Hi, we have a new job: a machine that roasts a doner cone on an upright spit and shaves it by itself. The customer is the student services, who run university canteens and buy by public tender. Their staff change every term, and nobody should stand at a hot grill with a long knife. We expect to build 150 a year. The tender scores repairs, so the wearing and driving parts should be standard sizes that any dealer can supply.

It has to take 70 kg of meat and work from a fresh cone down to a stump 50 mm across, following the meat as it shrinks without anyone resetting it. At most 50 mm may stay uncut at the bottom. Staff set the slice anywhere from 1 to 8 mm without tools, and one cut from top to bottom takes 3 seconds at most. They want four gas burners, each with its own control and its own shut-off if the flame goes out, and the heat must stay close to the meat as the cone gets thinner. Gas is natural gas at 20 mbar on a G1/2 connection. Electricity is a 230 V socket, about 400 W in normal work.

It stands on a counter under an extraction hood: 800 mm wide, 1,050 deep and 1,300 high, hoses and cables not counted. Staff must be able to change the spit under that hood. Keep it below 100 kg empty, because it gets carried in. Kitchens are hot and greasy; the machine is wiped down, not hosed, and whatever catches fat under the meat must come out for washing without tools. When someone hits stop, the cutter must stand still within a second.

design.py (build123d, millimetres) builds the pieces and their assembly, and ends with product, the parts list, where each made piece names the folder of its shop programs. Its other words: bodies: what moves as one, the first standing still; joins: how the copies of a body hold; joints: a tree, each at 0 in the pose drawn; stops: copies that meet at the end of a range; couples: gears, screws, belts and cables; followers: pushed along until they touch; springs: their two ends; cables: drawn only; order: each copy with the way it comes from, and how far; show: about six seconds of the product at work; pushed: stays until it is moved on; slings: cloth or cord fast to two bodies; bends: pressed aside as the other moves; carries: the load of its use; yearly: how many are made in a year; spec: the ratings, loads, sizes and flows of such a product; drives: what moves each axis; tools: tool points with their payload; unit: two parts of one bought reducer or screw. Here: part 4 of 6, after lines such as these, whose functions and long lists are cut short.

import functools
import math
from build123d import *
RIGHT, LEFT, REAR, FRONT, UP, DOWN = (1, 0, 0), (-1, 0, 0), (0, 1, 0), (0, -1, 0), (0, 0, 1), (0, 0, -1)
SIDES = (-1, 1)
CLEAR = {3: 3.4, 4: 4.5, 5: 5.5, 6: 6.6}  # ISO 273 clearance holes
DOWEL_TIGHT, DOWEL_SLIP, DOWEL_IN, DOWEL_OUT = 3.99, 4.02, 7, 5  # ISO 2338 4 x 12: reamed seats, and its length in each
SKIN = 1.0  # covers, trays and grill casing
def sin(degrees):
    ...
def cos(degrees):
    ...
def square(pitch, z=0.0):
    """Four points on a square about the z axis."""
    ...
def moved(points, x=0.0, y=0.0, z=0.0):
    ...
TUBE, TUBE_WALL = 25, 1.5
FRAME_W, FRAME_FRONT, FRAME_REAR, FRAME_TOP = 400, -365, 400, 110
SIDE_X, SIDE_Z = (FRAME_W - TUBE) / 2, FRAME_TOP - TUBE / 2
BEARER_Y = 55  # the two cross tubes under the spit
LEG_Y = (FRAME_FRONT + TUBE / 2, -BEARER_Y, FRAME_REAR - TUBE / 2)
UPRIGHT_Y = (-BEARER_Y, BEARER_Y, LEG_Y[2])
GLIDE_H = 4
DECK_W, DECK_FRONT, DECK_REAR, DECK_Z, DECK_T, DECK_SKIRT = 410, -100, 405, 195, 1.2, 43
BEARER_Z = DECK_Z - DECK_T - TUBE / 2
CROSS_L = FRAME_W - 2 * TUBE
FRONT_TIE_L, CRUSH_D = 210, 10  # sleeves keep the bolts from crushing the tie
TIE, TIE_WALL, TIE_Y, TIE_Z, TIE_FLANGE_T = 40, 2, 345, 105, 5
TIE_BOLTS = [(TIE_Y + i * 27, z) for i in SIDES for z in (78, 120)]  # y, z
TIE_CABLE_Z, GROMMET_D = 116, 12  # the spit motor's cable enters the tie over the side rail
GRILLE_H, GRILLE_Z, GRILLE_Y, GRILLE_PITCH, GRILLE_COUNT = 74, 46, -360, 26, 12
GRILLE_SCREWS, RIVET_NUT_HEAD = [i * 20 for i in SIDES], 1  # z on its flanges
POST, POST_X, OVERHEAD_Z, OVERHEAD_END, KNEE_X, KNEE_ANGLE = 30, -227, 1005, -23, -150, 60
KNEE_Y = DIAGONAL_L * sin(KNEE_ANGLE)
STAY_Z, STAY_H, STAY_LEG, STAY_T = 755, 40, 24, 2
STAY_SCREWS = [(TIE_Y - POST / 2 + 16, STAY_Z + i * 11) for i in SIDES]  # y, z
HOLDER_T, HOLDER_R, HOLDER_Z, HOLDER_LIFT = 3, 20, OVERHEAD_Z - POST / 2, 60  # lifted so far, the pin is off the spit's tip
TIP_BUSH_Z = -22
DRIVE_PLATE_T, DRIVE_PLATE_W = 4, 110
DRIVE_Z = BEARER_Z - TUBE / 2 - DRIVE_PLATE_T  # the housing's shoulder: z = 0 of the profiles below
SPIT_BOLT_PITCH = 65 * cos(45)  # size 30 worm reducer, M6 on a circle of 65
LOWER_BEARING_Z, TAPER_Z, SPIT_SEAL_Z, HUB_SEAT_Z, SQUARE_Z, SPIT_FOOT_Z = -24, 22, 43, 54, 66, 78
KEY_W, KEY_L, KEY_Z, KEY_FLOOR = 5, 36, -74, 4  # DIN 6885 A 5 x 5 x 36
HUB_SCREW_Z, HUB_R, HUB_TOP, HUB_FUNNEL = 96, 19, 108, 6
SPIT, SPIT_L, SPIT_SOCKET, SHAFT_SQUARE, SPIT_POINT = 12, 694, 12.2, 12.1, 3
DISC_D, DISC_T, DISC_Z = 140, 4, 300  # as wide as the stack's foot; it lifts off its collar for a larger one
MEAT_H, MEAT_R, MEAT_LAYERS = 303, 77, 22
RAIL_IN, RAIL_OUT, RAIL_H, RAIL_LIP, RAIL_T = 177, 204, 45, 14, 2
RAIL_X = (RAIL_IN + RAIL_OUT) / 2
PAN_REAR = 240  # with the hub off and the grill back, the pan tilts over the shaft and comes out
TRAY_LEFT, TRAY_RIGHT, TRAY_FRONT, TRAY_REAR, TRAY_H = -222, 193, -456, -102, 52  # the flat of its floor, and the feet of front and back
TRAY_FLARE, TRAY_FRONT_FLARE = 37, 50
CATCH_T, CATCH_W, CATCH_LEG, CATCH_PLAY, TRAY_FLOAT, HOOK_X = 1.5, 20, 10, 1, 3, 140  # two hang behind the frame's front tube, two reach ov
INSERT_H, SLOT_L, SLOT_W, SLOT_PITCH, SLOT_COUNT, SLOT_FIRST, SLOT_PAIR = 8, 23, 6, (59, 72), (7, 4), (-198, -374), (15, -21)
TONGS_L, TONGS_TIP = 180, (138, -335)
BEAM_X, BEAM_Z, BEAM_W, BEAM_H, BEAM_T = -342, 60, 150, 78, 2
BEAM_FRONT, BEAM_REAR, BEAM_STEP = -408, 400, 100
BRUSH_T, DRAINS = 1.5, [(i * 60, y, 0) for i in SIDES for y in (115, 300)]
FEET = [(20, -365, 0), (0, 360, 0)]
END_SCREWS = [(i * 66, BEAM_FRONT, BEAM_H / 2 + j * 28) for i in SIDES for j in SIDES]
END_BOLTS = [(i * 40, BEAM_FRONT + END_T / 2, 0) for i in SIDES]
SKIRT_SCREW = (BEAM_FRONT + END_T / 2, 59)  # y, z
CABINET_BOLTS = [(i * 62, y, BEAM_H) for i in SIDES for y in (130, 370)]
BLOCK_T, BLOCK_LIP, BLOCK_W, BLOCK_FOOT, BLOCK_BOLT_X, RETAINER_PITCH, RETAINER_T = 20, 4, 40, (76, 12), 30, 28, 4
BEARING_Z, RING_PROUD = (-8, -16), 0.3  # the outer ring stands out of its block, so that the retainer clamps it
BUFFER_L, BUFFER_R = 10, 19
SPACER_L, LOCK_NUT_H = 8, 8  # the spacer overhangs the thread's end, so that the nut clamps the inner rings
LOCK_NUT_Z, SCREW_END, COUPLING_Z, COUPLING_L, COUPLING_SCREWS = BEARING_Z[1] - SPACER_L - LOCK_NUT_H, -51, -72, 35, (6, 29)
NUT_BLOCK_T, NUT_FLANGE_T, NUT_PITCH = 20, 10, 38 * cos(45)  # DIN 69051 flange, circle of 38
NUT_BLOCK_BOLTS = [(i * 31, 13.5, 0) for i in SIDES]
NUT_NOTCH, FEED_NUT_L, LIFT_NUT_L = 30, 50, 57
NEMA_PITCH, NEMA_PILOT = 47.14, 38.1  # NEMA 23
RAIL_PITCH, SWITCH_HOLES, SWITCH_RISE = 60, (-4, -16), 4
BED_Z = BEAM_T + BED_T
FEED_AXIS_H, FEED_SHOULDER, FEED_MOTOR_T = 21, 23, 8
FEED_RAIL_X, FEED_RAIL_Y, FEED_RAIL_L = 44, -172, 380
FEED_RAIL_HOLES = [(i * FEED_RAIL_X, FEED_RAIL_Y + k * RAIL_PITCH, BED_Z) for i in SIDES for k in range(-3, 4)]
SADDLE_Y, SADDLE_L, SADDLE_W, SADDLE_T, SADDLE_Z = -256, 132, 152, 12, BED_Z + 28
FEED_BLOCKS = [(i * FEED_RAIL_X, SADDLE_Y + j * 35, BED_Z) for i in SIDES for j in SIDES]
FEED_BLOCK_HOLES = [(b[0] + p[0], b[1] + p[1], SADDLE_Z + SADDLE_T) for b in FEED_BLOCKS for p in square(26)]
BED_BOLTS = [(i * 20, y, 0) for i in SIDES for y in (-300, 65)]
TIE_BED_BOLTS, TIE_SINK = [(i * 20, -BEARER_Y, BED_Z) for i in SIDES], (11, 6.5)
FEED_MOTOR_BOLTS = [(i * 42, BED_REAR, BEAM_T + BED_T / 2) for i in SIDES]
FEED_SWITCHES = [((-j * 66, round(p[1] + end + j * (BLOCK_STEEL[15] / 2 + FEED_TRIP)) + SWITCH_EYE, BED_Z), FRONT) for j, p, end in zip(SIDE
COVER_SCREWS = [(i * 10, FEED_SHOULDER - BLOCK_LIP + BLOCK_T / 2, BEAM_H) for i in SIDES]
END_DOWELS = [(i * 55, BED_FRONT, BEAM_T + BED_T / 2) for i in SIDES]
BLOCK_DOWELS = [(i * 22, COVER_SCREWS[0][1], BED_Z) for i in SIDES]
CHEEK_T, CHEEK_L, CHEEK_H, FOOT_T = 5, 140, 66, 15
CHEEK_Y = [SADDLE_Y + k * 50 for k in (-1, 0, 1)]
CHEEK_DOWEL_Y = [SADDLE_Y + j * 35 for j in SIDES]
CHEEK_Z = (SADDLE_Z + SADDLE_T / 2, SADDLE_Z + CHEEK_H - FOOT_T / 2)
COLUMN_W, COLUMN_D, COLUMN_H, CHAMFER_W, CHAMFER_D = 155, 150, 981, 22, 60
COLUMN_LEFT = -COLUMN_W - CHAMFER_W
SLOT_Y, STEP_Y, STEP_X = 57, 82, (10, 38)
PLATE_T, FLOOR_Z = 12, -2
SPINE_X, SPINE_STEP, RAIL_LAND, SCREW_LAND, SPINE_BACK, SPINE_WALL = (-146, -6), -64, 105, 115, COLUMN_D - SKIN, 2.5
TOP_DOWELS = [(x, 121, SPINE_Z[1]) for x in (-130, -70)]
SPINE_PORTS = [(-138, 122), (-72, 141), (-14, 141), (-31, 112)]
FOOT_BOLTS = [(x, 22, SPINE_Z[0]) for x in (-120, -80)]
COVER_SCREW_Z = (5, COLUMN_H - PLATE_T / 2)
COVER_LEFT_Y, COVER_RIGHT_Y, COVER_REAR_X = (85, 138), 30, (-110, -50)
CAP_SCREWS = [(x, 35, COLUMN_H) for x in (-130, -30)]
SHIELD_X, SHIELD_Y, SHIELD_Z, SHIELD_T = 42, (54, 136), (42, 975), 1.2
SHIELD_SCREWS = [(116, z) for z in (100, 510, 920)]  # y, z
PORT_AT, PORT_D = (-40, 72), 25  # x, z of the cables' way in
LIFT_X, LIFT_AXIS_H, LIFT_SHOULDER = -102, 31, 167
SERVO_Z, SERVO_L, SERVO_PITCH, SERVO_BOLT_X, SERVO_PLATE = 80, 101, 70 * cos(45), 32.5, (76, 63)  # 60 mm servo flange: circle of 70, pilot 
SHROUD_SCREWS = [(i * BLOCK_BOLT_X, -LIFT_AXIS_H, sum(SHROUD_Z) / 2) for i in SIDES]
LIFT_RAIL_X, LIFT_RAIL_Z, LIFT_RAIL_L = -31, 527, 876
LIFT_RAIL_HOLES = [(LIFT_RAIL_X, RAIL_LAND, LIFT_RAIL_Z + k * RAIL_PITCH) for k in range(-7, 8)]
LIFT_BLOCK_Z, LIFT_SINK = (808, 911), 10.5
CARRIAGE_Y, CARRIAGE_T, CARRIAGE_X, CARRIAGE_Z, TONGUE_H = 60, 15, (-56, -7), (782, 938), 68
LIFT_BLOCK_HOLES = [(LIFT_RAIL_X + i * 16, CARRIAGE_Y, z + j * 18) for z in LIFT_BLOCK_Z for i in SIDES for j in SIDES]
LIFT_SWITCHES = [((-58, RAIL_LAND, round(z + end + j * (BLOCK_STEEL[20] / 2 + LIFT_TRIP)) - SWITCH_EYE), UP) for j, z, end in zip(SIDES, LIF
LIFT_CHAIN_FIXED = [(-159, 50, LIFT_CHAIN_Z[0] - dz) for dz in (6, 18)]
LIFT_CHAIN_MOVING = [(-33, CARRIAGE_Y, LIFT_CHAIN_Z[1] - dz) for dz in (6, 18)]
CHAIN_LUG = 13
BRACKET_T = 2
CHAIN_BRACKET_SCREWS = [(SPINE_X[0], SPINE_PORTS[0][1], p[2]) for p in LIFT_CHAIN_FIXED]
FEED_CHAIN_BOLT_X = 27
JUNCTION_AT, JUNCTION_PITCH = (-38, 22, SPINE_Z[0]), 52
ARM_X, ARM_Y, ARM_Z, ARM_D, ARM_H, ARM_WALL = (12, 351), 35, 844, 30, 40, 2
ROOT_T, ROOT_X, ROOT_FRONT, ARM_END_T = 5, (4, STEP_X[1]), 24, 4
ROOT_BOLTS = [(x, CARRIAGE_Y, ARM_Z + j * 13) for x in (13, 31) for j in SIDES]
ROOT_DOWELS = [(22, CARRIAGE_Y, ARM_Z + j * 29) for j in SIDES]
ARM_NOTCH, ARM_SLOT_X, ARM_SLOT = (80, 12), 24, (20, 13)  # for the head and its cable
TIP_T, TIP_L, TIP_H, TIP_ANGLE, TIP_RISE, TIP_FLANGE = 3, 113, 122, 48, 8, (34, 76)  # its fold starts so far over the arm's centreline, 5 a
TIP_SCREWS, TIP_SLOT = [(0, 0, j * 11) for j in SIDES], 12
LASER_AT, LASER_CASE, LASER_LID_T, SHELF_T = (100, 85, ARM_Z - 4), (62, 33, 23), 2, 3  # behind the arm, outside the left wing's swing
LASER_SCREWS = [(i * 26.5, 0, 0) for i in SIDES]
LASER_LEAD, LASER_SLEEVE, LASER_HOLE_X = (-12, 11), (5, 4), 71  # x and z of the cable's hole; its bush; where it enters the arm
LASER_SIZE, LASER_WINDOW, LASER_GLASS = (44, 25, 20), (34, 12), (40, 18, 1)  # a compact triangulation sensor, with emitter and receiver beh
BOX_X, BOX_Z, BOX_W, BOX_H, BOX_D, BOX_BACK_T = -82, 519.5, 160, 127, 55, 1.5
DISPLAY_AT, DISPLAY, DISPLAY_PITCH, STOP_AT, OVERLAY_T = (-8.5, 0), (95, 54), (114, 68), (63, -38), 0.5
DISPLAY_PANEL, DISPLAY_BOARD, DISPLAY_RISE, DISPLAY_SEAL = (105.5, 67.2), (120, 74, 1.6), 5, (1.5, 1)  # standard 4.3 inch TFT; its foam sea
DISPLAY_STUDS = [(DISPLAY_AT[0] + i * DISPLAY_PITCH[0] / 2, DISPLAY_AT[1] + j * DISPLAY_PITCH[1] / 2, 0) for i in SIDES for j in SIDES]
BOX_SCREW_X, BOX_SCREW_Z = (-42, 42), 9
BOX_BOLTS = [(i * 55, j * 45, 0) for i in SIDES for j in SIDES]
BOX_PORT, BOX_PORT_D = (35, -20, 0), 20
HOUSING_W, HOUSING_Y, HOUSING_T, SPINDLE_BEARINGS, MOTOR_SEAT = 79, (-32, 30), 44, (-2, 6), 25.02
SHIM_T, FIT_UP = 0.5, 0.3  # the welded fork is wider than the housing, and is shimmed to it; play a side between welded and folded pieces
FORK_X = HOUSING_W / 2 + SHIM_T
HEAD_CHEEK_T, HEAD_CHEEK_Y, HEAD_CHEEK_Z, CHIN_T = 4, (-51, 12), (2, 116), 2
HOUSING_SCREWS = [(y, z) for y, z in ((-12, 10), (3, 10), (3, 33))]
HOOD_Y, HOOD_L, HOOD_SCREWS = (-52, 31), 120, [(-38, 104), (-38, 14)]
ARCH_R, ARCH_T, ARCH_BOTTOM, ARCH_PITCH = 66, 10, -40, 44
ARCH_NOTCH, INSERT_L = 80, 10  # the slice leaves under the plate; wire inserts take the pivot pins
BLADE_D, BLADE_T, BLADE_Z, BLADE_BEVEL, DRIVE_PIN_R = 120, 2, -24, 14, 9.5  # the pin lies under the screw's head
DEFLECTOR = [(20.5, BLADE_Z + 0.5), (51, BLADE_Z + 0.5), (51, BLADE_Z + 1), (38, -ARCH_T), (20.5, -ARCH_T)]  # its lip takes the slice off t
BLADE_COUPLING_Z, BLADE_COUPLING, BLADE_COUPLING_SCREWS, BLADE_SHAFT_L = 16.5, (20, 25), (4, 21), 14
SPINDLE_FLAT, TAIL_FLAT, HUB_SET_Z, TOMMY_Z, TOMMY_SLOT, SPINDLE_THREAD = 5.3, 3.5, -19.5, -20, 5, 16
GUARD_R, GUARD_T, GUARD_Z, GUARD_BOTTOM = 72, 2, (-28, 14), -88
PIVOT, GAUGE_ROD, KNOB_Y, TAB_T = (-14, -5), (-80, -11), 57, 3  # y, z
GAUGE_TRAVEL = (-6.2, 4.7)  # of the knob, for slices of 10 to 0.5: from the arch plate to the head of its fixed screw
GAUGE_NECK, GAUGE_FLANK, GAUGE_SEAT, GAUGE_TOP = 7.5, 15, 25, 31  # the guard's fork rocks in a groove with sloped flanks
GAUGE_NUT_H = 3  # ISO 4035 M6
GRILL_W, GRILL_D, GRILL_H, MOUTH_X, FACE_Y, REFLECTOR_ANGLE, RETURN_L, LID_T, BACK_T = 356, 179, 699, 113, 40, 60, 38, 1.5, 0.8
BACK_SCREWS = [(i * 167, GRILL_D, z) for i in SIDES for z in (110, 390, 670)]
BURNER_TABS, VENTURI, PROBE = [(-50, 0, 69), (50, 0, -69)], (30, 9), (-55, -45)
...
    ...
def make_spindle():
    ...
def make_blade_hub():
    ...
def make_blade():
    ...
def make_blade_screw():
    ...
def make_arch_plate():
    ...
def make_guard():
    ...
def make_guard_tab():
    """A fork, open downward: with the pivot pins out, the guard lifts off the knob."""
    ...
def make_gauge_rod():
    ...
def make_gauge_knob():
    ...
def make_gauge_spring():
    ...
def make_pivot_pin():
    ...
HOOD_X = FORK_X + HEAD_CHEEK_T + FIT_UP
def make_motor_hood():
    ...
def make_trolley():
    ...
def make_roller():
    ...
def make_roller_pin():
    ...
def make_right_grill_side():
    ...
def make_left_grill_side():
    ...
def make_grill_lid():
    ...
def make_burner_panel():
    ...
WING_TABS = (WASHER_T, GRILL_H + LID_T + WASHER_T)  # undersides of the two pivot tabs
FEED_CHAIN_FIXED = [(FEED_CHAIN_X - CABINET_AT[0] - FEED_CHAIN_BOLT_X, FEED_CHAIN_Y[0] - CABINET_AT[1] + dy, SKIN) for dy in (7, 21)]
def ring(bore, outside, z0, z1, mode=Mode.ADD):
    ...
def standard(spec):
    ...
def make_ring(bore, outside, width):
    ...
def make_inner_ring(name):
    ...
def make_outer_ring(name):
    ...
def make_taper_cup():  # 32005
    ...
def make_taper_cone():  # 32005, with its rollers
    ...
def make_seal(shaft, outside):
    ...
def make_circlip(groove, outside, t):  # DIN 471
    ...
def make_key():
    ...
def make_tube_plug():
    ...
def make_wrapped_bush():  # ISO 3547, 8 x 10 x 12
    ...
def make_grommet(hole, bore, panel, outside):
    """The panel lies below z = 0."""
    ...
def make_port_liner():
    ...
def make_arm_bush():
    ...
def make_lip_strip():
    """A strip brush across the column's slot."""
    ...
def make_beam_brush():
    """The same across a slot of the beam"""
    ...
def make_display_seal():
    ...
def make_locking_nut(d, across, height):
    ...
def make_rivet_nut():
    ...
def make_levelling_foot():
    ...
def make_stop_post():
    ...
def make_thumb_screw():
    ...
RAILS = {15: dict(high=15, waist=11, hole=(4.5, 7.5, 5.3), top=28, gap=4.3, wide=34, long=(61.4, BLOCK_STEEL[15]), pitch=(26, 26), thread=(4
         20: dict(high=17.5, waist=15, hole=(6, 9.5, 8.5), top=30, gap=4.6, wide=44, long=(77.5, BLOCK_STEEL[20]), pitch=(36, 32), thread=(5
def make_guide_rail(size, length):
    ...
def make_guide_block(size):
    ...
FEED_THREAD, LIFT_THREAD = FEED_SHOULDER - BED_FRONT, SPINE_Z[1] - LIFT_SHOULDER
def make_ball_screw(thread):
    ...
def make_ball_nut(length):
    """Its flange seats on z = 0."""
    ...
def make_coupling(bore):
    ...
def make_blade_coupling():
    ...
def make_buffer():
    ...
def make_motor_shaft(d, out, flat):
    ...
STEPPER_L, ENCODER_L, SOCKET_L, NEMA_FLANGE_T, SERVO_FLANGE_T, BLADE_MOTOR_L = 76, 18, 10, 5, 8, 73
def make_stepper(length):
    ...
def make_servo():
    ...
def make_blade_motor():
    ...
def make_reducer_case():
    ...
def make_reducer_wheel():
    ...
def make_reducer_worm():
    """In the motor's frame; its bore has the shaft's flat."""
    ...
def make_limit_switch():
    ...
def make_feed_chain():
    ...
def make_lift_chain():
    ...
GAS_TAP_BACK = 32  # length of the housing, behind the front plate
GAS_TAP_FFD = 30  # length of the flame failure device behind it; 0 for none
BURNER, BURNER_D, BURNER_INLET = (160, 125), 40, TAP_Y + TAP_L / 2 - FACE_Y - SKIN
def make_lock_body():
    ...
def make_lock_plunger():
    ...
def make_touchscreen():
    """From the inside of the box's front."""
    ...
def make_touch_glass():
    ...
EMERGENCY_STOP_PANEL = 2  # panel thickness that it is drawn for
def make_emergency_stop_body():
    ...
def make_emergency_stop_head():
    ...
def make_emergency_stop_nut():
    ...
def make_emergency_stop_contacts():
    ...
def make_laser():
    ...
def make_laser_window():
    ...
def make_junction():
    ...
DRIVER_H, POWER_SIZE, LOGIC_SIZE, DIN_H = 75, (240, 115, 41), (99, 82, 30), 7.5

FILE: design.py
def make_din_rail():  # EN 60715, 35 x 7.5
    with BuildPart() as rail:
        extrude(outline([(-17.5, DIN_H), (-17.5, DIN_H - 1), (-13.5, DIN_H - 1), (-13.5, 0), (13.5, 0), (13.5, DIN_H - 1), (17.5, DIN_H - 1), (17.5, DIN_H), (12.5, DIN_H), (12.5, 1), (-12.5, 1), (-12.5, DIN_H)], Plane.YZ),
                amount=DIN_L / 2, both=True)
        holes([(x, 0, 0) for x in DIN_HOLES], UP, CLEAR[4], 1)
    return rail.part


def make_din_unit(width, length, height):
    with BuildPart() as unit:
        block(span(width), span(length), (4, height - 12))
        block(span(width), span(45), (height - 12, height))
        block(span(width), span(35.1), (DIN_H - 1.05, DIN_H), Mode.SUBTRACT)
        block(span(width), span(33.8), (4, DIN_H), Mode.SUBTRACT)
    return unit.part


def make_fan():
    with BuildPart() as fan:
        extrude(rounded(span(80), span(80), 4), amount=25)
        ring(34, 76, 0, 25, Mode.SUBTRACT)
        with PolarLocations(0, 4):
            Box(78, 4, 3, align=LOW)
        holes(square(FAN_PITCH), UP, 4, 25)
    return fan.part


@functools.cache
def make_filter():
    """From the outside of the wall, y up: louvres that open downward, before a mat that isn't drawn"""
    with BuildPart() as hood:
        extrude(rounded(span(FILTER_SIZE), span(FILTER_SIZE), 4), amount=FILTER_H)
        holes([(0, 0, 0)], UP, AIR_D, 4)
        for y in range(-20, 31, 10):
            extrude(outline([(y, 4), (y + 5, 4), (y - 5, FILTER_H), (y - 10, FILTER_H)], Plane.YZ), amount=28, both=True, mode=Mode.SUBTRACT)
        holes(square(FAN_PITCH), UP, CLEAR[4], FILTER_H)
    return hood.part


def make_isolator():
    """From the outside of the wall."""
    with BuildPart() as switch:
        block(span(44), span(44), (-SKIN - 45, -SKIN))
        pegs([(0, 0, -SKIN)], UP, 22, 8)
    return switch.part


def make_isolator_handle():
    with BuildPart() as handle:
        turned([(11, 0), (22, 0), (22, 10), (0, 10), (0, 8), (11, 8)])
        block(span(44), span(10), (10, 22))
    return handle.part


MAINS_D = 8


def make_gland():
    with BuildPart() as gland:
        hexagon(24, 0, 6)
        turned([(0, -9), (10, -9), (10, 6), (11.5, 6), (11.5, 22, 4), (0, 22)])
        holes([(0, 0, -9)], UP, MAINS_D, 31)
    return gland.part


def make_gland_nut():
    with BuildPart() as nut:
        hexagon(26, 0, 5)
        holes([(0, 0, 0)], UP, 20, 5)
    return nut.part


def make_earth_lug(d):
    with BuildPart() as lug:
        ring(d + 0.3, 10, 0, 0.8)
        block((4, 18), span(4), (0, 0.8))
        block((10, 18), span(4), (0, 4))
    return lug.part

def make_mains_plug():  # CEE 7/7
    with BuildPart() as plug:
        turned([(0, 0), (6, 0), (9, 22), (18.5, 30), (18.5, 55), (0, 55)])
        pegs([(i * 9.5, 0, 55) for i in SIDES], UP, 4.8, 19)
    return plug.part


# ======== What the robot works on
def make_meat():
    layer = (MEAT_H - 60) / MEAT_LAYERS
    side = [(MEAT_R - 2.5 * (k % 2) - 2 * abs(sin(37 * k)), 20 + k * layer) for k in range(MEAT_LAYERS + 1)]
    with BuildPart() as meat:
        with BuildSketch(Plane.XZ):
            with BuildLine():
                Polyline((10, MEAT_H), (0, MEAT_H), (0, 0), (DISC_D / 2, 0))
                Spline((DISC_D / 2, 0), (MEAT_R - 3, 8), *side, (MEAT_R - 12, MEAT_H - 25), (MEAT_R - 35, MEAT_H - 8), (10, MEAT_H))
            make_face()
        revolve(axis=Axis.Z)
        block(span(SPIT + 0.05), span(SPIT + 0.05), (0, MEAT_H), Mode.SUBTRACT)
    return meat.part


def make_tongs():
    """They lie on the lower leg, whose tip is the origin."""
    paddle = [(0, -24, 8), (44, -28, 10), (62, -10), (TONGS_L + 1, -10), (TONGS_L + 1, 10), (62, 10), (44, 28, 10), (0, 24, 8)]
    with BuildPart() as tongs:
        extrude(strip([(0, 0), (TONGS_L, 0), (TONGS_L, 9), (2, 34)], 0.8, Plane.XZ), amount=30, both=True)
        extrude(outline(paddle, Plane.XY.offset(-1)), amount=40, mode=Mode.INTERSECT)
    return tongs.part


TRAY_RIM = (TRAY_RIGHT + reach(TRAY_FLARE, TRAY_H, SKIN), FRAME_TOP + TRAY_H)
INSERT_Z = FRAME_TOP + SKIN + INSERT_H
TONGS_SLOPE = math.degrees(math.atan2(TRAY_RIM[1] - INSERT_Z, TRAY_RIM[0] - TONGS_TIP[0]))

# ======== Standard parts, by their use
STANDARD = {
    "Deck clinch nut": "CLINCH M5", "Rail screw": "ISO4017 M5x8", "Gauge screw": "ISO7380 M6x45", "Gauge lock nut": "ISO4035 M6", "Grille screw": "ISO4017 M4x12", "Spit bolt": "ISO4762 M6x60", "Spit motor screw": "ISO4762 M5x12", "Hub stop screw": "ISO4762 M6x25",
    "Foot nut": "ISO4032 M12", "Beam clinch nut": "CLINCH M5", "Tie screw": "ISO4762 M5x10", "Tie bolt": "ISO4762 M6x40", "Tie nut": "ISO4032 M6", "Bed screw": "ISO7380 M5x10",
    "End block screw": "ISO7380 M5x12", "End plate screw": "ISO7380 M4x10", "Beam cover screw": "ISO7380 M4x8", "Feed rail screw": "ISO4762 M4x16", "Feed block screw": "ISO4762 M4x16",
    "Switch screw": "ISO4762 M3x16", "Retainer screw": "ISO7380 M4x12", "Shroud screw": "ISO7380 M4x8", "Coupling set screw": "ISO4026 M4x8", "Ball nut screw": "ISO4762 M5x20",
    "Nut block screw": "ISO4762 M5x30", "Bearing block screw": "ISO4762 M5x20", "Feed motor screw": "ISO4762 M5x12", "Motor plate screw": "ISO4762 M5x20", "Cheek screw": "ISO7380 M5x16",
    "Lift rail screw": "ISO4762 M5x16", "Lift block screw": "ISO4762 M5x10", "Servo screw": "ISO4762 M5x16", "Servo plate screw": "ISO4762 M5x70", "Spine top screw": "ISO4762 M6x20",
    "Spine foot screw": "ISO4762 M6x40", "Floor plate screw": "ISO4762 M5x25", "Junction screw": "ISO4762 M3x10", "Chain bracket screw": "ISO7380 M4x10", "Lift chain screw": "ISO4762 M4x10",
    "Carriage chain screw": "ISO4762 M4x25", "Feed chain screw": "ISO4762 M4x12", "Chain foot screw": "ISO4762 M4x8", "Column cover screw": "ISO7380 M4x8", "Cap screw": "ISO7380 M4x8",
    "Column clinch nut": "CLINCH M4", "Shield screw": "ISO7380 M4x10", "Screen back screw": "ISO7380 M4x6", "Screen box screw": "ISO7380 M3x6", "Display stud": "STUD M3x12", "Display nut": "ISO4032 M3",
    "Arm screw": "ISO7380 M5x20", "Tip plate screw": "ISO7380 M4x8", "Laser screw": "ISO4762 M3x30", "Housing screw": "ISO10642 M4x12", "Arch screw": "ISO10642 M4x35", "Hood screw": "ISO7380 M4x6",
    "Blade motor screw": "ISO4762 M4x12", "Spindle set screw": "ISO4026 M3x6", "Hub set screw": "ISO4026 M4x12", "Drive pin": "ISO2338 3x6", "Gauge rod screw": "ISO4762 M5x10",
    "Roller screw": "ISO7380 M5x10", "Grill clinch nut": "CLINCH M4", "Reflector screw": "ISO7380 M4x6", "Grill back screw": "ISO7380 M4x6", "Burner stud": "STUD M4x10", "Burner nut": "ISO4032 M4",
    "Tap screw": "ISO7380 M4x5", "Knob set screw": "ISO4026 M4x12", "Wing screw": "ISO4762 M5x12", "Wing washer": "ISO7089 M5", "Wing spring washer": "DIN137 M5", "Lock nut": "ISO4035 M12x1.5",
    "Cabinet clinch nut": "CLINCH M4", "Cabinet screw": "ISO7380 M5x8", "Stay screw": "ISO7380 M4x6", "Door screw": "ISO7380 M4x6", "Panel standoff": "STANDOFF M4x8", "Panel screw": "ISO7380 M4x8",
    "Board standoff": "STANDOFF M3x10", "Board screw": "ISO7380 M3x6", "Driver screw": "ISO4762 M4x8", "Supply screw": "ISO7380 M4x6", "DIN rail screw": "ISO7380 M4x6", "Fan screw": "ISO7380 M4x20",
    "Earth stud": "STUD M5x12", "Earth nut": "ISO4032 M5", "Door earth screw": "ISO7380 M4x6", "Door earth nut": "ISO4032 M4", "Logic supply screw": "ISO7380 M3x6",
    "Stay clinch nut": "CLINCH M4", "Bracket clinch nut": "CLINCH M4", "Panel clinch nut": "CLINCH M4", "Screen clinch nut": "CLINCH M3",
    "Dowel": "ISO2338 4x12", "Manifold screw": "ISO7380 M5x8", "Manifold clinch nut": "CLINCH M5", "Outlet screw": "ISO7380 M4x20", "Outlet nut": "ISO4032 M4",
}


def row(name, frame, points, way=UP):
    """Copies of a standard part at these points of a frame; way is the side that the head is on."""
    return [frame * at(p, way) * standard(STANDARD[name]) for p in points]


def both(name, frame, x, points):
    """The same on the left and on the right, heads outward; points are (y, z)."""
    return [copy for i in SIDES for copy in row(name, frame, [(i * x, y, z) for y, z in points], (i, 0, 0))]


HERE = Pos(0, 0, 0)
SCREWS, NUT_BLOCKS, THREADS = (FEED_SCREW, LIFT_SCREW), (FEED_NUT, LIFT_NUT), (FEED_THREAD, LIFT_THREAD)
FEED_GUIDES = [BEAM * at((i * FEED_RAIL_X, FEED_RAIL_Y, BED_Z), UP, REAR) for i in SIDES]
SWITCHES = [place * Pos(0, SWITCH_RISE, 0) for place in [BEAM * at(*s) for s in FEED_SWITCHES] + [COLUMN * at(*s, LEFT) for s in LIFT_SWITCHES]]
GRILLE_NUTS = [at((i * CROSS_L / 2, LEG_Y[0], GRILLE_Z + z), (-i, 0, 0)) for i in SIDES for z in GRILLE_SCREWS]
RAIL_FEET = [(i * RAIL_X, y, DECK_Z + RAIL_T) for y in RAIL_STUD_Y for i in SIDES]
WING_PLACES = [hinge * Rot(0, 0, angle) for hinge, angle in zip(HINGES, WING_ANGLES)]
WING_STACKS = [hinge * Pos(0, 0, z) for hinge in HINGES for z in WING_TABS]
KNOB_PLACES = [tap * Rot(0, 0, angle) for tap, angle in zip(TAPS, TAP_OPEN)]
PIPES = [GRILL * at((GAS_X, TAP_Y + TAP_L / 2 - 5, z), REAR, (VENTURI[0] - GAS_X, 0, rise)) for z, rise in zip(TAP_Z, PIPE_RISE)]
UNIONS = [pipe * Pos(x, 0, 5) for pipe, width in zip(PIPES, PIPE_SPAN) for x in (0, width)] + [GRILL * at((GAS_X, TAP_Y - TAP_L / 2, z), FRONT) for z in TAP_Z]
PROBES = [burner * at((PROBE[0], BURNER_D + 4, PROBE[1]), REAR) for burner in BURNERS]
PROBE_NUTS = [tap * at((0, 0, -GAS_TAP_BACK - GAS_TAP_FFD), DOWN) for tap in TAPS]
LOCK = GRILL * Pos(RAIL_X, LOCK_Y, 0)
STOP = SCREEN * Pos(*STOP_AT, BOX_D + OVERLAY_T)
ISOLATOR = CABINET * at((ISOLATOR_AT[0], CABINET_D, ISOLATOR_AT[1]), REAR)
GLAND = CABINET * at((GLAND_AT[0], CABINET_D, GLAND_AT[1]), REAR)
FAN = CABINET * at((FAN_AT[0], CABINET_D - SKIN, FAN_AT[1]), FRONT)
FILTERS = [CABINET * at((x, CABINET_D, z), REAR, LEFT) for x, z in (FAN_AT, OUTLET_AT)]
EARTH = CABINET * at((-SKIN, *EARTH_AT), LEFT, FRONT)
EARTH_LUGS = [EARTH, EARTH * Pos(0, 0, 0.8) * Rot(0, 0, 180)]
DOOR_EARTH = CABINET * at((DOOR_X, *DOOR_EARTH_AT), RIGHT, REAR)
PLUG = at((-150, 400, 18.5), FRONT)
SPIT_TOP = DRIVE_Z + SPIT_FOOT_Z + SPIT_L
GAUGE = HEAD * Pos(0, KNOB_Y, 0)
CATCHES = [*(at((i * ((CROSS_L - CATCH_W) / 2 - CATCH_PLAY), FRAME_FRONT + TUBE + TRAY_FLOAT, FRAME_TOP), LEFT, REAR) for i in SIDES),
           *(at((i * HOOK_X, DECK_FRONT, TRAY_RIM[1] + CATCH_PLAY), LEFT, FRONT) for i in SIDES)]
DOWELS = [*row("Dowel", BEAM, moved(BLOCK_DOWELS, z=-DOWEL_IN)), *row("Dowel", BEAM, moved(END_DOWELS, y=DOWEL_IN), FRONT), *row("Dowel", COLUMN, moved(TOP_DOWELS, z=-DOWEL_IN)),
          *row("Dowel", COLUMN, moved(ROOT_DOWELS, y=DOWEL_IN), FRONT), *both("Dowel", BEAM, SADDLE_W / 2 - DOWEL_IN, [(y, z) for z in CHEEK_Z for y in CHEEK_DOWEL_Y])]
LASER_BUSHES = [LASER * at((LASER_LEAD[0], -LASER_CASE[1] / 2, LASER_LEAD[1]), REAR), COLUMN * at((LASER_HOLE_X, ARM_Y + ARM_D / 2, LASER_AT[2] + LASER_LEAD[1]), FRONT)]
DISPLAY_FACE = SCREEN * Pos(0, 0, BOX_D - SKIN)

if __name__ == "__main__":
    assembly = Compound(children=[
        # base frame
        *[at((i * SIDE_X, FRAME_FRONT, SIDE_Z), REAR) * make_side_rail() for i in SIDES],  # Side rail
        *[at((i * SIDE_X, LEG_Y[0], GLIDE_H), UP, (-i, 0, 0)) * make_front_leg() for i in SIDES],  # Front leg
        *[at((i * SIDE_X, y, GLIDE_H)) * make_leg() for i in SIDES for y in LEG_Y[1:]],  # Leg
        *[at((i * SIDE_X, y, FRAME_TOP), UP, (-i, 0, 0)) * make_upright() for i in SIDES for y in UPRIGHT_Y],  # Upright
        *[at((-CROSS_L / 2, y, z), RIGHT, DOWN) * make_cross_tube() for y, z in ((LEG_Y[0], SIDE_Z), (LEG_Y[2], SIDE_Z), (-BEARER_Y, BEARER_Z), (BEARER_Y, BEARER_Z))],  # Cross tube
        at((-FRAME_W / 2, -BEARER_Y, BEAM_Z - TUBE / 2), LEFT) * make_front_tie(),  # Front tie-1
        *[BEAM * at((x, y, 0), DOWN) * make_ring(6.4, CRUSH_D, TUBE) for x, y, _ in TIE_BED_BOLTS],  # Tie sleeve
        at((-FRAME_W / 2, TIE_Y, TIE_Z), LEFT) * make_rear_tie(),  # Rear tie-1
        Pos(CABINET_AT[0], TIE_Y, TIE_Z) * make_tie_flange(),  # Tie flange-1
        Pos(POST_X, TIE_Y, TIE_Z + TIE / 2) * make_post(),  # Post-1
        at((POST_X, KNEE_Y, OVERHEAD_Z), REAR, LEFT) * make_overhead_rear(),  # Overhead rear-1
        at((KNEE_X, 0, OVERHEAD_Z), (-cos(KNEE_ANGLE), sin(KNEE_ANGLE), 0), (-sin(KNEE_ANGLE), -cos(KNEE_ANGLE), 0)) * make_overhead_diagonal(),  # Overhead diagonal-1
        at((OVERHEAD_END, 0, OVERHEAD_Z), LEFT, FRONT) * make_overhead_front(),  # Overhead front-1
        Pos(0, 0, HOLDER_Z) * make_holder_bracket(),  # Holder bracket-1
        Pos(0, 0, HOLDER_Z) * make_holder_bush(),  # Holder bush-1
        Pos(0, 0, HOLDER_Z) * make_holder_pin(),  # Holder pin-1
        at((0, 0, HOLDER_Z + TIP_BUSH_Z), DOWN) * make_wrapped_bush(),  # Spit tip bush-1
        Pos(CABINET_AT[0], TIE_Y - POST / 2, STAY_Z) * make_post_stay(),  # Post stay-1
        *row("Stay clinch nut", HERE, [(CABINET_AT[0] + STAY_T, y, z) for y, z in STAY_SCREWS], RIGHT),  # Stay clinch nut
        DRIVE * make_drive_plate(),  # Drive plate-1
        Pos(0, 0, DECK_Z) * make_deck(),  # Deck-1
        *row("Deck clinch nut", HERE, moved(RAIL_FEET, z=-RAIL_T - DECK_T), DOWN),  # Deck clinch nut
        *[place * make_tube_plug() for place in [at((i * SIDE_X, y, GLIDE_H)) for i in SIDES for y in LEG_Y] + [at((i * SIDE_X, FRAME_FRONT, SIDE_Z), REAR) for i in SIDES]],  # Tube plug
        Pos(0, GRILLE_Y, GRILLE_Z) * make_grille(),  # Grille-1
        *[place * make_rivet_nut() for place in GRILLE_NUTS],  # Grille nut
        *[copy for place in GRILLE_NUTS for copy in row("Grille screw", place, [(0, 0, RIVET_NUT_HEAD + SKIN)])],  # Grille screw
        # spit
        DRIVE * make_spit_housing(),  # Spit housing-1
        DRIVE * make_spit_shaft(),  # Spit shaft-1
        DRIVE * Pos(0, 0, TAPER_Z) * make_taper_cup(),  # Taper bearing cup-1
        DRIVE * Pos(0, 0, TAPER_Z) * make_taper_cone(),  # Taper bearing cone-1
        DRIVE * Pos(0, 0, LOWER_BEARING_Z + 12) * make_spit_sleeve(),  # Spit sleeve-1
        DRIVE * Pos(0, 0, LOWER_BEARING_Z) * make_outer_ring("6005"),  # Spit bearing outer-1
        DRIVE * Pos(0, 0, LOWER_BEARING_Z) * make_inner_ring("6005"),  # Spit bearing inner-1
        DRIVE * Pos(0, 0, LOWER_BEARING_Z) * make_circlip(23.9, 30, 1.2),  # Spit circlip-1
        DRIVE * Pos(0, 0, SPIT_SEAL_Z) * make_seal(30, 47),  # Spit seal-1
        DRIVE * Pos(KEY_FLOOR, 0, KEY_Z) * make_key(),  # Spit key-1
        REDUCER * make_reducer_case(),  # Reducer case-1
        REDUCER * make_reducer_wheel(),  # Reducer wheel-1
        SPIT_MOTOR * make_reducer_worm(),  # Reducer worm-1
        SPIT_MOTOR * make_stepper(STEPPER_L),  # Spit motor-1
        SPIT_MOTOR * make_motor_shaft(8, 21, 3.5),  # Spit motor shaft-1
        *row("Spit motor screw", SPIT_MOTOR, square(NEMA_PITCH, -NEMA_FLANGE_T), DOWN),  # Spit motor screw
        *row("Spit bolt", DRIVE, square(SPIT_BOLT_PITCH, DRIVE_PLATE_T)),  # Spit bolt
        DRIVE * make_hub(),  # Hub-1
        *row("Hub stop screw", DRIVE, [(SPIT / 2 + 25, 0, HUB_SCREW_Z)], RIGHT),  # Hub stop screw
        DRIVE * at((-SPIT / 2, 0, HUB_SCREW_Z), LEFT) * make_thumb_screw(),  # Hub thumb screw-1
        DRIVE * Pos(0, 0, SPIT_FOOT_Z) * make_spit(),  # Spit-1
        Pos(0, 0, SPIT_TOP) * make_spit_tip(),  # Spit tip-1
        Pos(0, 0, DISC_Z) * make_disc_collar(),  # Disc collar-1
        Pos(0, 0, DISC_Z) * make_meat_disc(),  # Meat disc-1
        Pos(0, 0, DISC_Z + DISC_T) * make_meat(),  # Meat stack-1
        # rails, pan and tray
        Pos(0, 0, DECK_Z) * make_left_rail(),  # Left rail-1
        Pos(0, 0, DECK_Z) * make_right_rail(),  # Right rail-1
        *row("Rail screw", HERE, RAIL_FEET[:2]),  # Rail screw
        *[Pos(*p) * make_stop_post() for p in RAIL_FEET[2:]],  # Rail stop
        Pos(0, 0, DECK_Z) * make_drip_pan(),  # Drip pan-1
        Pos(0, PAN_REAR, DECK_Z) * make_pan_back(),  # Pan back-1
        Pos(0, 0, DECK_Z + SKIN) * make_pan_collar(),  # Pan collar-1
        Pos(0, 0, FRAME_TOP) * make_tray(),  # Tray-1
        at((0, TRAY_FRONT, FRAME_TOP + SKIN), (0, -sin(TRAY_FRONT_FLARE), -cos(TRAY_FRONT_FLARE))) * make_tray_front(),  # Tray front-1
        at((0, TRAY_REAR, FRAME_TOP + SKIN), FRONT) * make_tray_back(),  # Tray back-1
        *[place * make_tray_catch() for place in CATCHES],  # Tray catch
        Pos(0, 0, INSERT_Z) * make_tray_insert(),  # Tray insert-1
        Pos(*TONGS_TIP, INSERT_Z) * Rot(0, -TONGS_SLOPE, 0) * make_tongs(),  # Tongs-1
        # beam
        BEAM * make_beam_channel(),  # Beam channel-1
        *row("Foot nut", BEAM, FEET, DOWN),  # Foot nut
        *[BEAM * Pos(x, y, -BEAM_Z) * make_levelling_foot() for x, y, _ in FEET],  # Levelling foot
        *[*row("Beam clinch nut", HERE, [(CABINET_AT[0] - BEAM_T, y, z) for y, z in TIE_BOLTS], LEFT), *row("Beam clinch nut", BEAM, moved(CABINET_BOLTS, z=-BEAM_T), DOWN)],  # Beam clinch nut
        *row("Tie screw", HERE, [(CABINET_AT[0] + TIE_FLANGE_T, y, z) for y, z in TIE_BOLTS], RIGHT),  # Tie screw
        *row("Tie bolt", BEAM, moved(TIE_BED_BOLTS, z=-TIE_SINK[1])),  # Tie bolt
        *row("Tie nut", BEAM, moved(TIE_BED_BOLTS, z=-BED_Z - TUBE), DOWN),  # Tie nut
        at((CABINET_AT[0] - BEAM_T, TIE_Y, TIE_Z), LEFT) * make_grommet(GROMMET_D, 8, BEAM_T, 16),  # Beam grommet-1
        BEAM * make_feed_bed(),  # Feed bed-1
        *row("Bed screw", BEAM, BED_BOLTS, DOWN),  # Bed screw
        BEAM * make_end_block(),  # End block-1
        *row("End block screw", BEAM, END_BOLTS, DOWN),  # End block screw
        BEAM * Pos(0, BEAM_FRONT, 0) * make_beam_end_plate(),  # Beam end plate-1
        *row("End plate screw", BEAM, moved(END_SCREWS, y=-BEAM_T), FRONT),  # End plate screw
        BEAM * make_beam_cover(),  # Beam cover-1
        *[BEAM * Pos(i * (BEAM_W / 2 - BEAM_T - BRUSH_T / 2), 0, 0) * make_beam_brush() for i in SIDES],  # Beam brush
        *[*row("Beam cover screw", BEAM, COVER_SCREWS), *both("Beam cover screw", BEAM, BEAM_W / 2 - SKIN, [SKIRT_SCREW])],  # Beam cover screw
        *[place * make_guide_rail(15, FEED_RAIL_L) for place in FEED_GUIDES],  # Feed rail
        *row("Feed rail screw", BEAM, moved(FEED_RAIL_HOLES, z=RAILS[15]["high"] - RAILS[15]["hole"][2])),  # Feed rail screw
        *[BEAM * at(p, UP, REAR) * make_guide_block(15) for p in FEED_BLOCKS],  # Feed block
        BEAM * make_feed_carriage(),  # Feed carriage-1
        *row("Feed block screw", BEAM, FEED_BLOCK_HOLES),  # Feed block screw
        *[BEAM * Pos(i * (SADDLE_W + CHEEK_T) / 2, SADDLE_Y, SADDLE_Z) * make_saddle_cheek() for i in SIDES],  # Saddle cheek
        *both("Cheek screw", BEAM, SADDLE_W / 2 + CHEEK_T, [(y, z) for z in CHEEK_Z for y in CHEEK_Y]),  # Cheek screw
        FEED_SCREW * make_ball_screw(FEED_THREAD),  # Feed screw-1
        FEED_NUT * Pos(0, 0, NUT_BLOCK_T) * make_ball_nut(FEED_NUT_L),  # Feed nut-1
        FEED_SCREW * make_feed_bearing_block(),  # Feed bearing block-1
        FEED_SCREW * Pos(0, 0, COUPLING_Z) * make_coupling(8),  # Feed coupling-1
        FEED_MOTOR * make_feed_motor_plate(),  # Feed motor plate-1
        FEED_MOTOR * make_stepper(STEPPER_L + ENCODER_L),  # Feed motor-1
        FEED_MOTOR * make_motor_shaft(8, 21, 3.5),  # Feed motor shaft-1
        *row("Feed motor screw", FEED_MOTOR, square(NEMA_PITCH, -NEMA_FLANGE_T), DOWN),  # Feed motor screw
        *row("Motor plate screw", BEAM, moved(FEED_MOTOR_BOLTS, y=FEED_MOTOR_T), REAR),  # Motor plate screw
        # what feed and lift share, the feed's first
        *[place * make_nut_block() for place in NUT_BLOCKS],  # Nut block
        *[copy for place in NUT_BLOCKS for copy in row("Ball nut screw", place, square(NUT_PITCH, NUT_BLOCK_T + NUT_FLANGE_T))],  # Ball nut screw
        *[copy for place in NUT_BLOCKS for copy in row("Nut block screw", place, moved(NUT_BLOCK_BOLTS, z=NUT_BLOCK_T))],  # Nut block screw
        *[place * Pos(0, 0, z) * make_outer_ring("6001") for place in SCREWS for z in BEARING_Z],  # Fixed bearing outer
        *[place * Pos(0, 0, z) * make_inner_ring("6001") for place in SCREWS for z in BEARING_Z],  # Fixed bearing inner
        *[place * Pos(0, 0, BEARING_Z[1] - RETAINER_T) * make_bearing_retainer() for place in SCREWS],  # Bearing retainer
        *[copy for place in SCREWS for copy in row("Retainer screw", place, square(RETAINER_PITCH, BEARING_Z[1] - RETAINER_T), DOWN)],  # Retainer screw
        *[place * Pos(0, 0, LOCK_NUT_Z + LOCK_NUT_H) * make_screw_spacer() for place in SCREWS],  # Screw spacer
        *[place * Pos(0, 0, LOCK_NUT_Z) * make_locking_nut(12, 19, LOCK_NUT_H) for place in SCREWS],  # Screw lock nut
        *[copy for place, flat in zip(SCREWS, (3.5, 6)) for copy in row("Coupling set screw", place, [(r + 8, 0, COUPLING_Z + z) for r, z in zip((flat, 4.5), COUPLING_SCREWS)], RIGHT)],  # Coupling set screw
        *[place * Pos(0, 0, thread) * make_outer_ring("6000") for place, thread in zip(SCREWS, THREADS)],  # Floating bearing outer
        *[place * Pos(0, 0, thread) * make_inner_ring("6000") for place, thread in zip(SCREWS, THREADS)],  # Floating bearing inner
        *[place * at((0, 0, thread + 8), DOWN) * make_circlip(9.6, 13.2, 1) for place, thread in zip(SCREWS, THREADS)],  # Screw circlip
        *[copy for place, h in zip(SCREWS, (FEED_AXIS_H, LIFT_AXIS_H)) for copy in row("Bearing block screw", place, [(i * BLOCK_BOLT_X, BLOCK_FOOT[1] - h, BLOCK_LIP - BLOCK_T / 2) for i in SIDES], REAR)],  # Bearing block screw
        *[place * end * make_buffer() for place, thread in zip(SCREWS, THREADS) for end in (at((0, BUFFER_R, BLOCK_LIP)), at((BUFFER_R, 0, thread), DOWN))],  # Buffer
        *[place * make_limit_switch() for place in SWITCHES],  # Limit switch
        *[place * at((0, 0, z), FRONT) * make_ring(3.2, 6, SWITCH_RISE) for place in SWITCHES for z in SWITCH_HOLES],  # Switch spacer
        *[copy for place in SWITCHES for copy in row("Switch screw", place, [(0, 8, z) for z in SWITCH_HOLES], REAR)],  # Switch screw
        *DOWELS,  # Dowel
        # column
        COLUMN * make_column_foot(),  # Column foot-1
        COLUMN * make_floor_plate(),  # Floor plate-1
        COLUMN * make_spine(),  # Spine-1
        COLUMN * at((PORT_AT[0], SPINE_BACK, PORT_AT[1]), REAR) * make_port_liner(),  # Spine cable bush-1
        COLUMN * make_top_plate(),  # Top plate-1
        *row("Spine foot screw", COLUMN, [(x, y, FLOOR_Z - FOOT_T) for x, y in SPINE_PORTS], DOWN),  # Spine foot screw
        *row("Spine top screw", COLUMN, [(x, y, COLUMN_H - 6.5) for x, y in SPINE_PORTS]),  # Spine top screw
        *row("Floor plate screw", COLUMN, FOOT_BOLTS),  # Floor plate screw
        COLUMN * at((LIFT_RAIL_X, RAIL_LAND, LIFT_RAIL_Z), FRONT, UP) * make_guide_rail(20, LIFT_RAIL_L),  # Lift rail-1
        *row("Lift rail screw", COLUMN, moved(LIFT_RAIL_HOLES, y=RAILS[20]["hole"][2] - RAILS[20]["high"]), FRONT),  # Lift rail screw
        *[COLUMN * at((LIFT_RAIL_X, RAIL_LAND, z), FRONT, UP) * make_guide_block(20) for z in LIFT_BLOCK_Z],  # Lift block
        COLUMN * make_lift_carriage(),  # Lift carriage-1
        *row("Lift block screw", COLUMN, moved(LIFT_BLOCK_HOLES, y=LIFT_SINK), FRONT),  # Lift block screw
        LIFT_SCREW * make_ball_screw(LIFT_THREAD),  # Lift screw-1
        LIFT_NUT * Pos(0, 0, NUT_BLOCK_T) * make_ball_nut(LIFT_NUT_L),  # Lift nut-1
        LIFT_SCREW * make_lift_bearing_block(),  # Lift bearing block-1
        LIFT_SCREW * Pos(0, 0, COUPLING_Z) * make_coupling(14),  # Lift coupling-1
        SERVO * make_servo_plate(),  # Servo plate-1
        SERVO * make_servo(),  # Lift servo-1
        SERVO * make_motor_shaft(14, 30, 6),  # Lift servo shaft-1
        *row("Servo screw", SERVO, square(SERVO_PITCH, -SERVO_FLANGE_T), DOWN),  # Servo screw
        *row("Servo plate screw", SERVO, [(i * SERVO_BOLT_X, SERVO_PLATE[1] - LIFT_AXIS_H, PLATE_T / 2) for i in SIDES], REAR),  # Servo plate screw
        LIFT_SCREW * make_coupling_shroud(),  # Coupling shroud-1
        *row("Shroud screw", LIFT_SCREW, moved(SHROUD_SCREWS, y=SKIN), REAR),  # Shroud screw
        COLUMN * Pos(*JUNCTION_AT) * make_junction(),  # Column terminals-1
        *row("Junction screw", COLUMN * Pos(*JUNCTION_AT), [(i * JUNCTION_PITCH / 2, 0, 4) for i in SIDES]),  # Junction screw
        COLUMN * make_chain_bracket(),  # Chain bracket-1

        *row("Bracket clinch nut", COLUMN, moved(LIFT_CHAIN_FIXED, y=BRACKET_T), REAR),  # Bracket clinch nut
        *row("Chain bracket screw", COLUMN, moved(CHAIN_BRACKET_SCREWS, x=-BRACKET_T), LEFT),  # Chain bracket screw
        COLUMN * make_lift_chain(),  # Lift chain-1
        *row("Lift chain screw", COLUMN, moved(LIFT_CHAIN_FIXED, y=-5), FRONT),  # Lift chain screw
        *row("Carriage chain screw", COLUMN, moved(LIFT_CHAIN_MOVING, y=-CHAIN_LUG), FRONT),  # Carriage chain screw
        HERE * make_feed_chain(),  # Feed chain-1
        *row("Feed chain screw", COLUMN, [(PORT_AT[0] + i * FEED_CHAIN_BOLT_X, COLUMN_D + 3, PORT_AT[1]) for i in SIDES], REAR),  # Feed chain screw
        *row("Chain foot screw", CABINET, moved(FEED_CHAIN_FIXED, z=3)),  # Chain foot screw
        COLUMN * make_front_cover(),  # Front cover-1
        COLUMN * make_rear_cover(),  # Rear cover-1
        *[copy for z in COVER_SCREW_Z for p, way in [((COLUMN_LEFT, COVER_LEFT_Y[0]), LEFT), ((COLUMN_LEFT - SKIN, COVER_LEFT_Y[1]), LEFT), ((0, COVER_RIGHT_Y), RIGHT), *(((x, COLUMN_D), REAR) for x in COVER_REAR_X)] for copy in row("Column cover screw", COLUMN, [(*p, z)], way)],  # Column cover screw
        *[*row("Column clinch nut", SCREEN, moved(BOX_BOLTS, z=-SKIN), DOWN), *row("Column clinch nut", COLUMN, [(STEP_X[1] - SKIN, y, z) for y, z in SHIELD_SCREWS], LEFT)],  # Column clinch nut
        COLUMN * Pos(0, 0, COLUMN_H) * make_column_cap(),  # Column cap-1
        *row("Cap screw", COLUMN, moved(CAP_SCREWS, z=SKIN)),  # Cap screw
        COLUMN * make_lip_strip(),  # Lip strip-1
        COLUMN * Pos(SHIELD_X, 0, 0) * make_shield_strip(),  # Shield strip-1
        *[COLUMN * at((STEP_X[1], y, z), RIGHT) * make_ring(4.3, 8, SHIELD_X - STEP_X[1]) for y, z in SHIELD_SCREWS],  # Shield spacer
        *row("Shield screw", COLUMN, [(SHIELD_X + SHIELD_T, y, z) for y, z in SHIELD_SCREWS], RIGHT),  # Shield screw
        # screen box
        SCREEN * make_screen_back(),  # Screen back-1
        *row("Screen back screw", SCREEN, moved(BOX_BOLTS, z=BOX_BACK_T)),  # Screen back screw
        SCREEN * Pos(*BOX_PORT[:2], BOX_BACK_T) * make_grommet(BOX_PORT_D, 15, BOX_BACK_T, 25),  # Screen grommet-1
        *[copy for j in SIDES for copy in row("Screen clinch nut", SCREEN, [(x, j * (BOX_H / 2 - SKIN - BOX_BACK_T), BOX_SCREW_Z) for x in BOX_SCREW_X], (0, -j, 0))],  # Screen clinch nut
        SCREEN * make_screen_box(),  # Screen box-1
        *[copy for j in SIDES for copy in row("Screen box screw", SCREEN, [(x, j * BOX_H / 2, BOX_SCREW_Z) for x in BOX_SCREW_X], (0, j, 0))],  # Screen box screw
        SCREEN * Pos(0, 0, BOX_D) * make_screen_overlay(),  # Screen overlay-1
        *row("Display stud", SCREEN, moved(DISPLAY_STUDS, z=BOX_D), DOWN),  # Display stud
        DISPLAY_FACE * make_display_seal(),  # Display seal-1
        *[DISPLAY_FACE * at(p, DOWN) * make_ring(3.2, 6, DISPLAY_RISE) for p in DISPLAY_STUDS],  # Display spacer
        DISPLAY_FACE * make_touchscreen(),  # Touchscreen-1
        DISPLAY_FACE * make_touch_glass(),  # Touchscreen glass-1
        *row("Display nut", DISPLAY_FACE, moved(DISPLAY_STUDS, z=-DISPLAY_RISE - DISPLAY_BOARD[2]), DOWN),  # Display nut
        STOP * make_emergency_stop_body(),  # Stop button body-1
        STOP * make_emergency_stop_head(),  # Stop button head-1
        STOP * Pos(0, 0, EMERGENCY_STOP_PANEL - OVERLAY_T - SKIN) * make_emergency_stop_nut(),  # Stop button nut-1
        STOP * make_emergency_stop_contacts(),  # Stop button contacts-1
        # arm
        COLUMN * at((ARM_X[0], ARM_Y, ARM_Z), RIGHT, REAR) * make_arm(),  # Arm-1
        COLUMN * Pos(ARM_X[0], ARM_Y, ARM_Z) * make_arm_cap(),  # Arm cap-1
        TIP * make_arm_end(),  # Arm end-1
        COLUMN * make_arm_root(),  # Arm root-1
        *[COLUMN * Pos(0, 0, z) * make_root_gusset() for z in (ARM_Z - ARM_H / 2 - ROOT_T, ARM_Z + ARM_H / 2)],  # Root gusset
        COLUMN * Pos(ARM_SLOT_X, CARRIAGE_Y, ARM_Z) * make_arm_bush(),  # Arm cable bush-1
        *row("Arm screw", COLUMN, moved(ROOT_BOLTS, y=CARRIAGE_T), REAR),  # Arm screw
        TIP * make_tip_plate(),  # Tip plate-1
        *row("Tip plate screw", TIP, moved(TIP_SCREWS, x=TIP_T), RIGHT),  # Tip plate screw
        COLUMN * Pos(0, 0, LASER_AT[2]) * make_laser_shelf(),  # Laser shelf-1
        LASER * make_laser_case(),  # Laser case-1
        LASER * Pos(0, LASER_CASE[1] / 2, LASER_CASE[2] - LASER_SIZE[2] / 2) * make_laser_window(),  # Laser window-1
        *[place * make_ring(3, LASER_SLEEVE[0] + 0.3, LASER_SLEEVE[1]) for place in LASER_BUSHES],  # Laser cable bush
        LASER * make_laser(),  # Laser sensor-1
        LASER * Pos(0, 0, LASER_CASE[2] + LASER_LID_T) * make_laser_lid(),  # Laser lid-1
        *row("Laser screw", LASER, moved(LASER_SCREWS, z=LASER_CASE[2] + LASER_LID_T)),  # Laser screw
        # cutter head
        HEAD * Pos(FORK_X, 0, 0) * make_right_head_cheek(),  # Right head cheek-1
        HEAD * Pos(-FORK_X, 0, 0) * make_left_head_cheek(),  # Left head cheek-1
        HEAD * Pos(0, HEAD_CHEEK_Y[0], HEAD_CHEEK_Z[1]) * make_chin_plate(),  # Chin plate-1
        HEAD * make_head_housing(),  # Head housing-1
        *[HEAD * Pos(i * (FORK_X - SHIM_T / 2), 0, 0) * make_head_shim() for i in SIDES],  # Head shim
        *both("Housing screw", HEAD, FORK_X + HEAD_CHEEK_T, HOUSING_SCREWS),  # Housing screw
        *[HEAD * Pos(0, 0, z) * make_outer_ring("6001") for z in SPINDLE_BEARINGS],  # Spindle bearing outer
        *[HEAD * Pos(0, 0, z) * make_inner_ring("6001") for z in SPINDLE_BEARINGS],  # Spindle bearing inner
        HEAD * at((0, 0, 7 - ARCH_T), DOWN) * make_seal(15, 26),  # Spindle seal-1
        HEAD * Pos(0, 0, BLADE_COUPLING_Z) * make_blade_coupling(),  # Blade coupling-1
        BLADE_MOTOR * make_blade_motor(),  # Blade motor-1
        BLADE_MOTOR * Rot(0, 0, 90) * make_motor_shaft(8, BLADE_SHAFT_L, TAIL_FLAT),  # Blade motor shaft-1
        *row("Blade motor screw", BLADE_MOTOR, square(NEMA_PITCH, -NEMA_FLANGE_T), DOWN),  # Blade motor screw
        HEAD * make_spindle(),  # Spindle-1
        *row("Spindle set screw", HEAD, [(0, TAIL_FLAT + 6, BLADE_COUPLING_Z + z) for z in BLADE_COUPLING_SCREWS], REAR),  # Spindle set screw
        HEAD * make_arch_plate(),  # Arch plate-1
        *[HEAD * at((i * ARCH_R, *PIVOT), (-i, 0, 0)) * make_ring(5, 6, INSERT_L) for i in SIDES],  # Pivot insert
        HEAD * make_deflector(),  # Deflector-1
        *row("Arch screw", HEAD, square(ARCH_PITCH, DEFLECTOR[0][1]), DOWN),  # Arch screw
        HEAD * make_blade_hub(),  # Blade hub-1
        *row("Hub set screw", HEAD, [(SPINDLE_FLAT + 12, 0, HUB_SET_Z)], RIGHT),  # Hub set screw
        *row("Drive pin", HEAD, [(-DRIVE_PIN_R, 0, BLADE_Z - BLADE_T + 0.3)]),  # Drive pin
        HEAD * Pos(0, 0, BLADE_Z - BLADE_T) * make_blade(),  # Blade-1
        HEAD * Pos(0, 0, BLADE_Z - BLADE_T) * make_blade_screw(),  # Blade screw-1
        HEAD * make_motor_hood(),  # Motor hood-1
        *both("Hood screw", HEAD, HOOD_X + SKIN, HOOD_SCREWS),  # Hood screw
        HEAD * make_guard(),  # Guard-1
        HEAD * Pos(0, 0, GUARD_Z[1]) * make_guard_tab(),  # Guard tab-1
        HEAD * at((0, *GAUGE_ROD), RIGHT) * make_gauge_rod(),  # Gauge rod-1
        *both("Gauge rod screw", HEAD, GUARD_R + GUARD_T, [GAUGE_ROD]),  # Gauge rod screw
        *[HEAD * at((i * ARCH_R, *PIVOT), (i, 0, 0)) * make_pivot_pin() for i in SIDES],  # Pivot pin
        GAUGE * Pos(0, 0, GAUGE_NUT_H) * make_gauge_spring(),  # Gauge spring-1
        GAUGE * make_gauge_knob(),  # Gauge knob-1
        *row("Gauge screw", GAUGE, [(0, 0, GAUGE_TOP + GAUGE_TRAVEL[1])]),  # Gauge screw
        *row("Gauge lock nut", GAUGE, [(0, 0, 0)]),  # Gauge lock nut
        # grill
        GRILL * make_trolley(),  # Trolley-1
        *[place * make_roller() for place in ROLLERS],  # Roller
        *[place * make_roller_pin() for place in ROLLERS],  # Roller pin
        *[copy for place in ROLLERS for copy in row("Roller screw", place, [(0, 0, -TROLLEY_T)], DOWN)],  # Roller screw
        LOCK * make_lock_body(),  # Grill lock body-1
        LOCK * make_lock_plunger(),  # Grill lock plunger-1
        *row("Lock nut", LOCK, [(0, 0, -TROLLEY_T)], DOWN),  # Lock nut
        GRILL * make_left_grill_side(),  # Left grill side-1
        GRILL * make_right_grill_side(),  # Right grill side-1
        GRILL * Pos(0, 0, GRILL_H) * make_grill_lid(),  # Grill lid-1
        *[*(GRILL * at(p, way, UP) * Pos(0, 0, SKIN) * standard("CLINCH M4") for p, way in REFLECTOR_HOLES), *row("Grill clinch nut", GRILL, moved(BACK_SCREWS, y=-SKIN), FRONT)],  # Grill clinch nut
        GRILL * make_burner_panel(),  # Burner panel-1
        *[copy for p, way in REFLECTOR_HOLES for copy in row("Reflector screw", GRILL * at(p, way, UP), [(0, 0, -SKIN)], DOWN)],  # Reflector screw
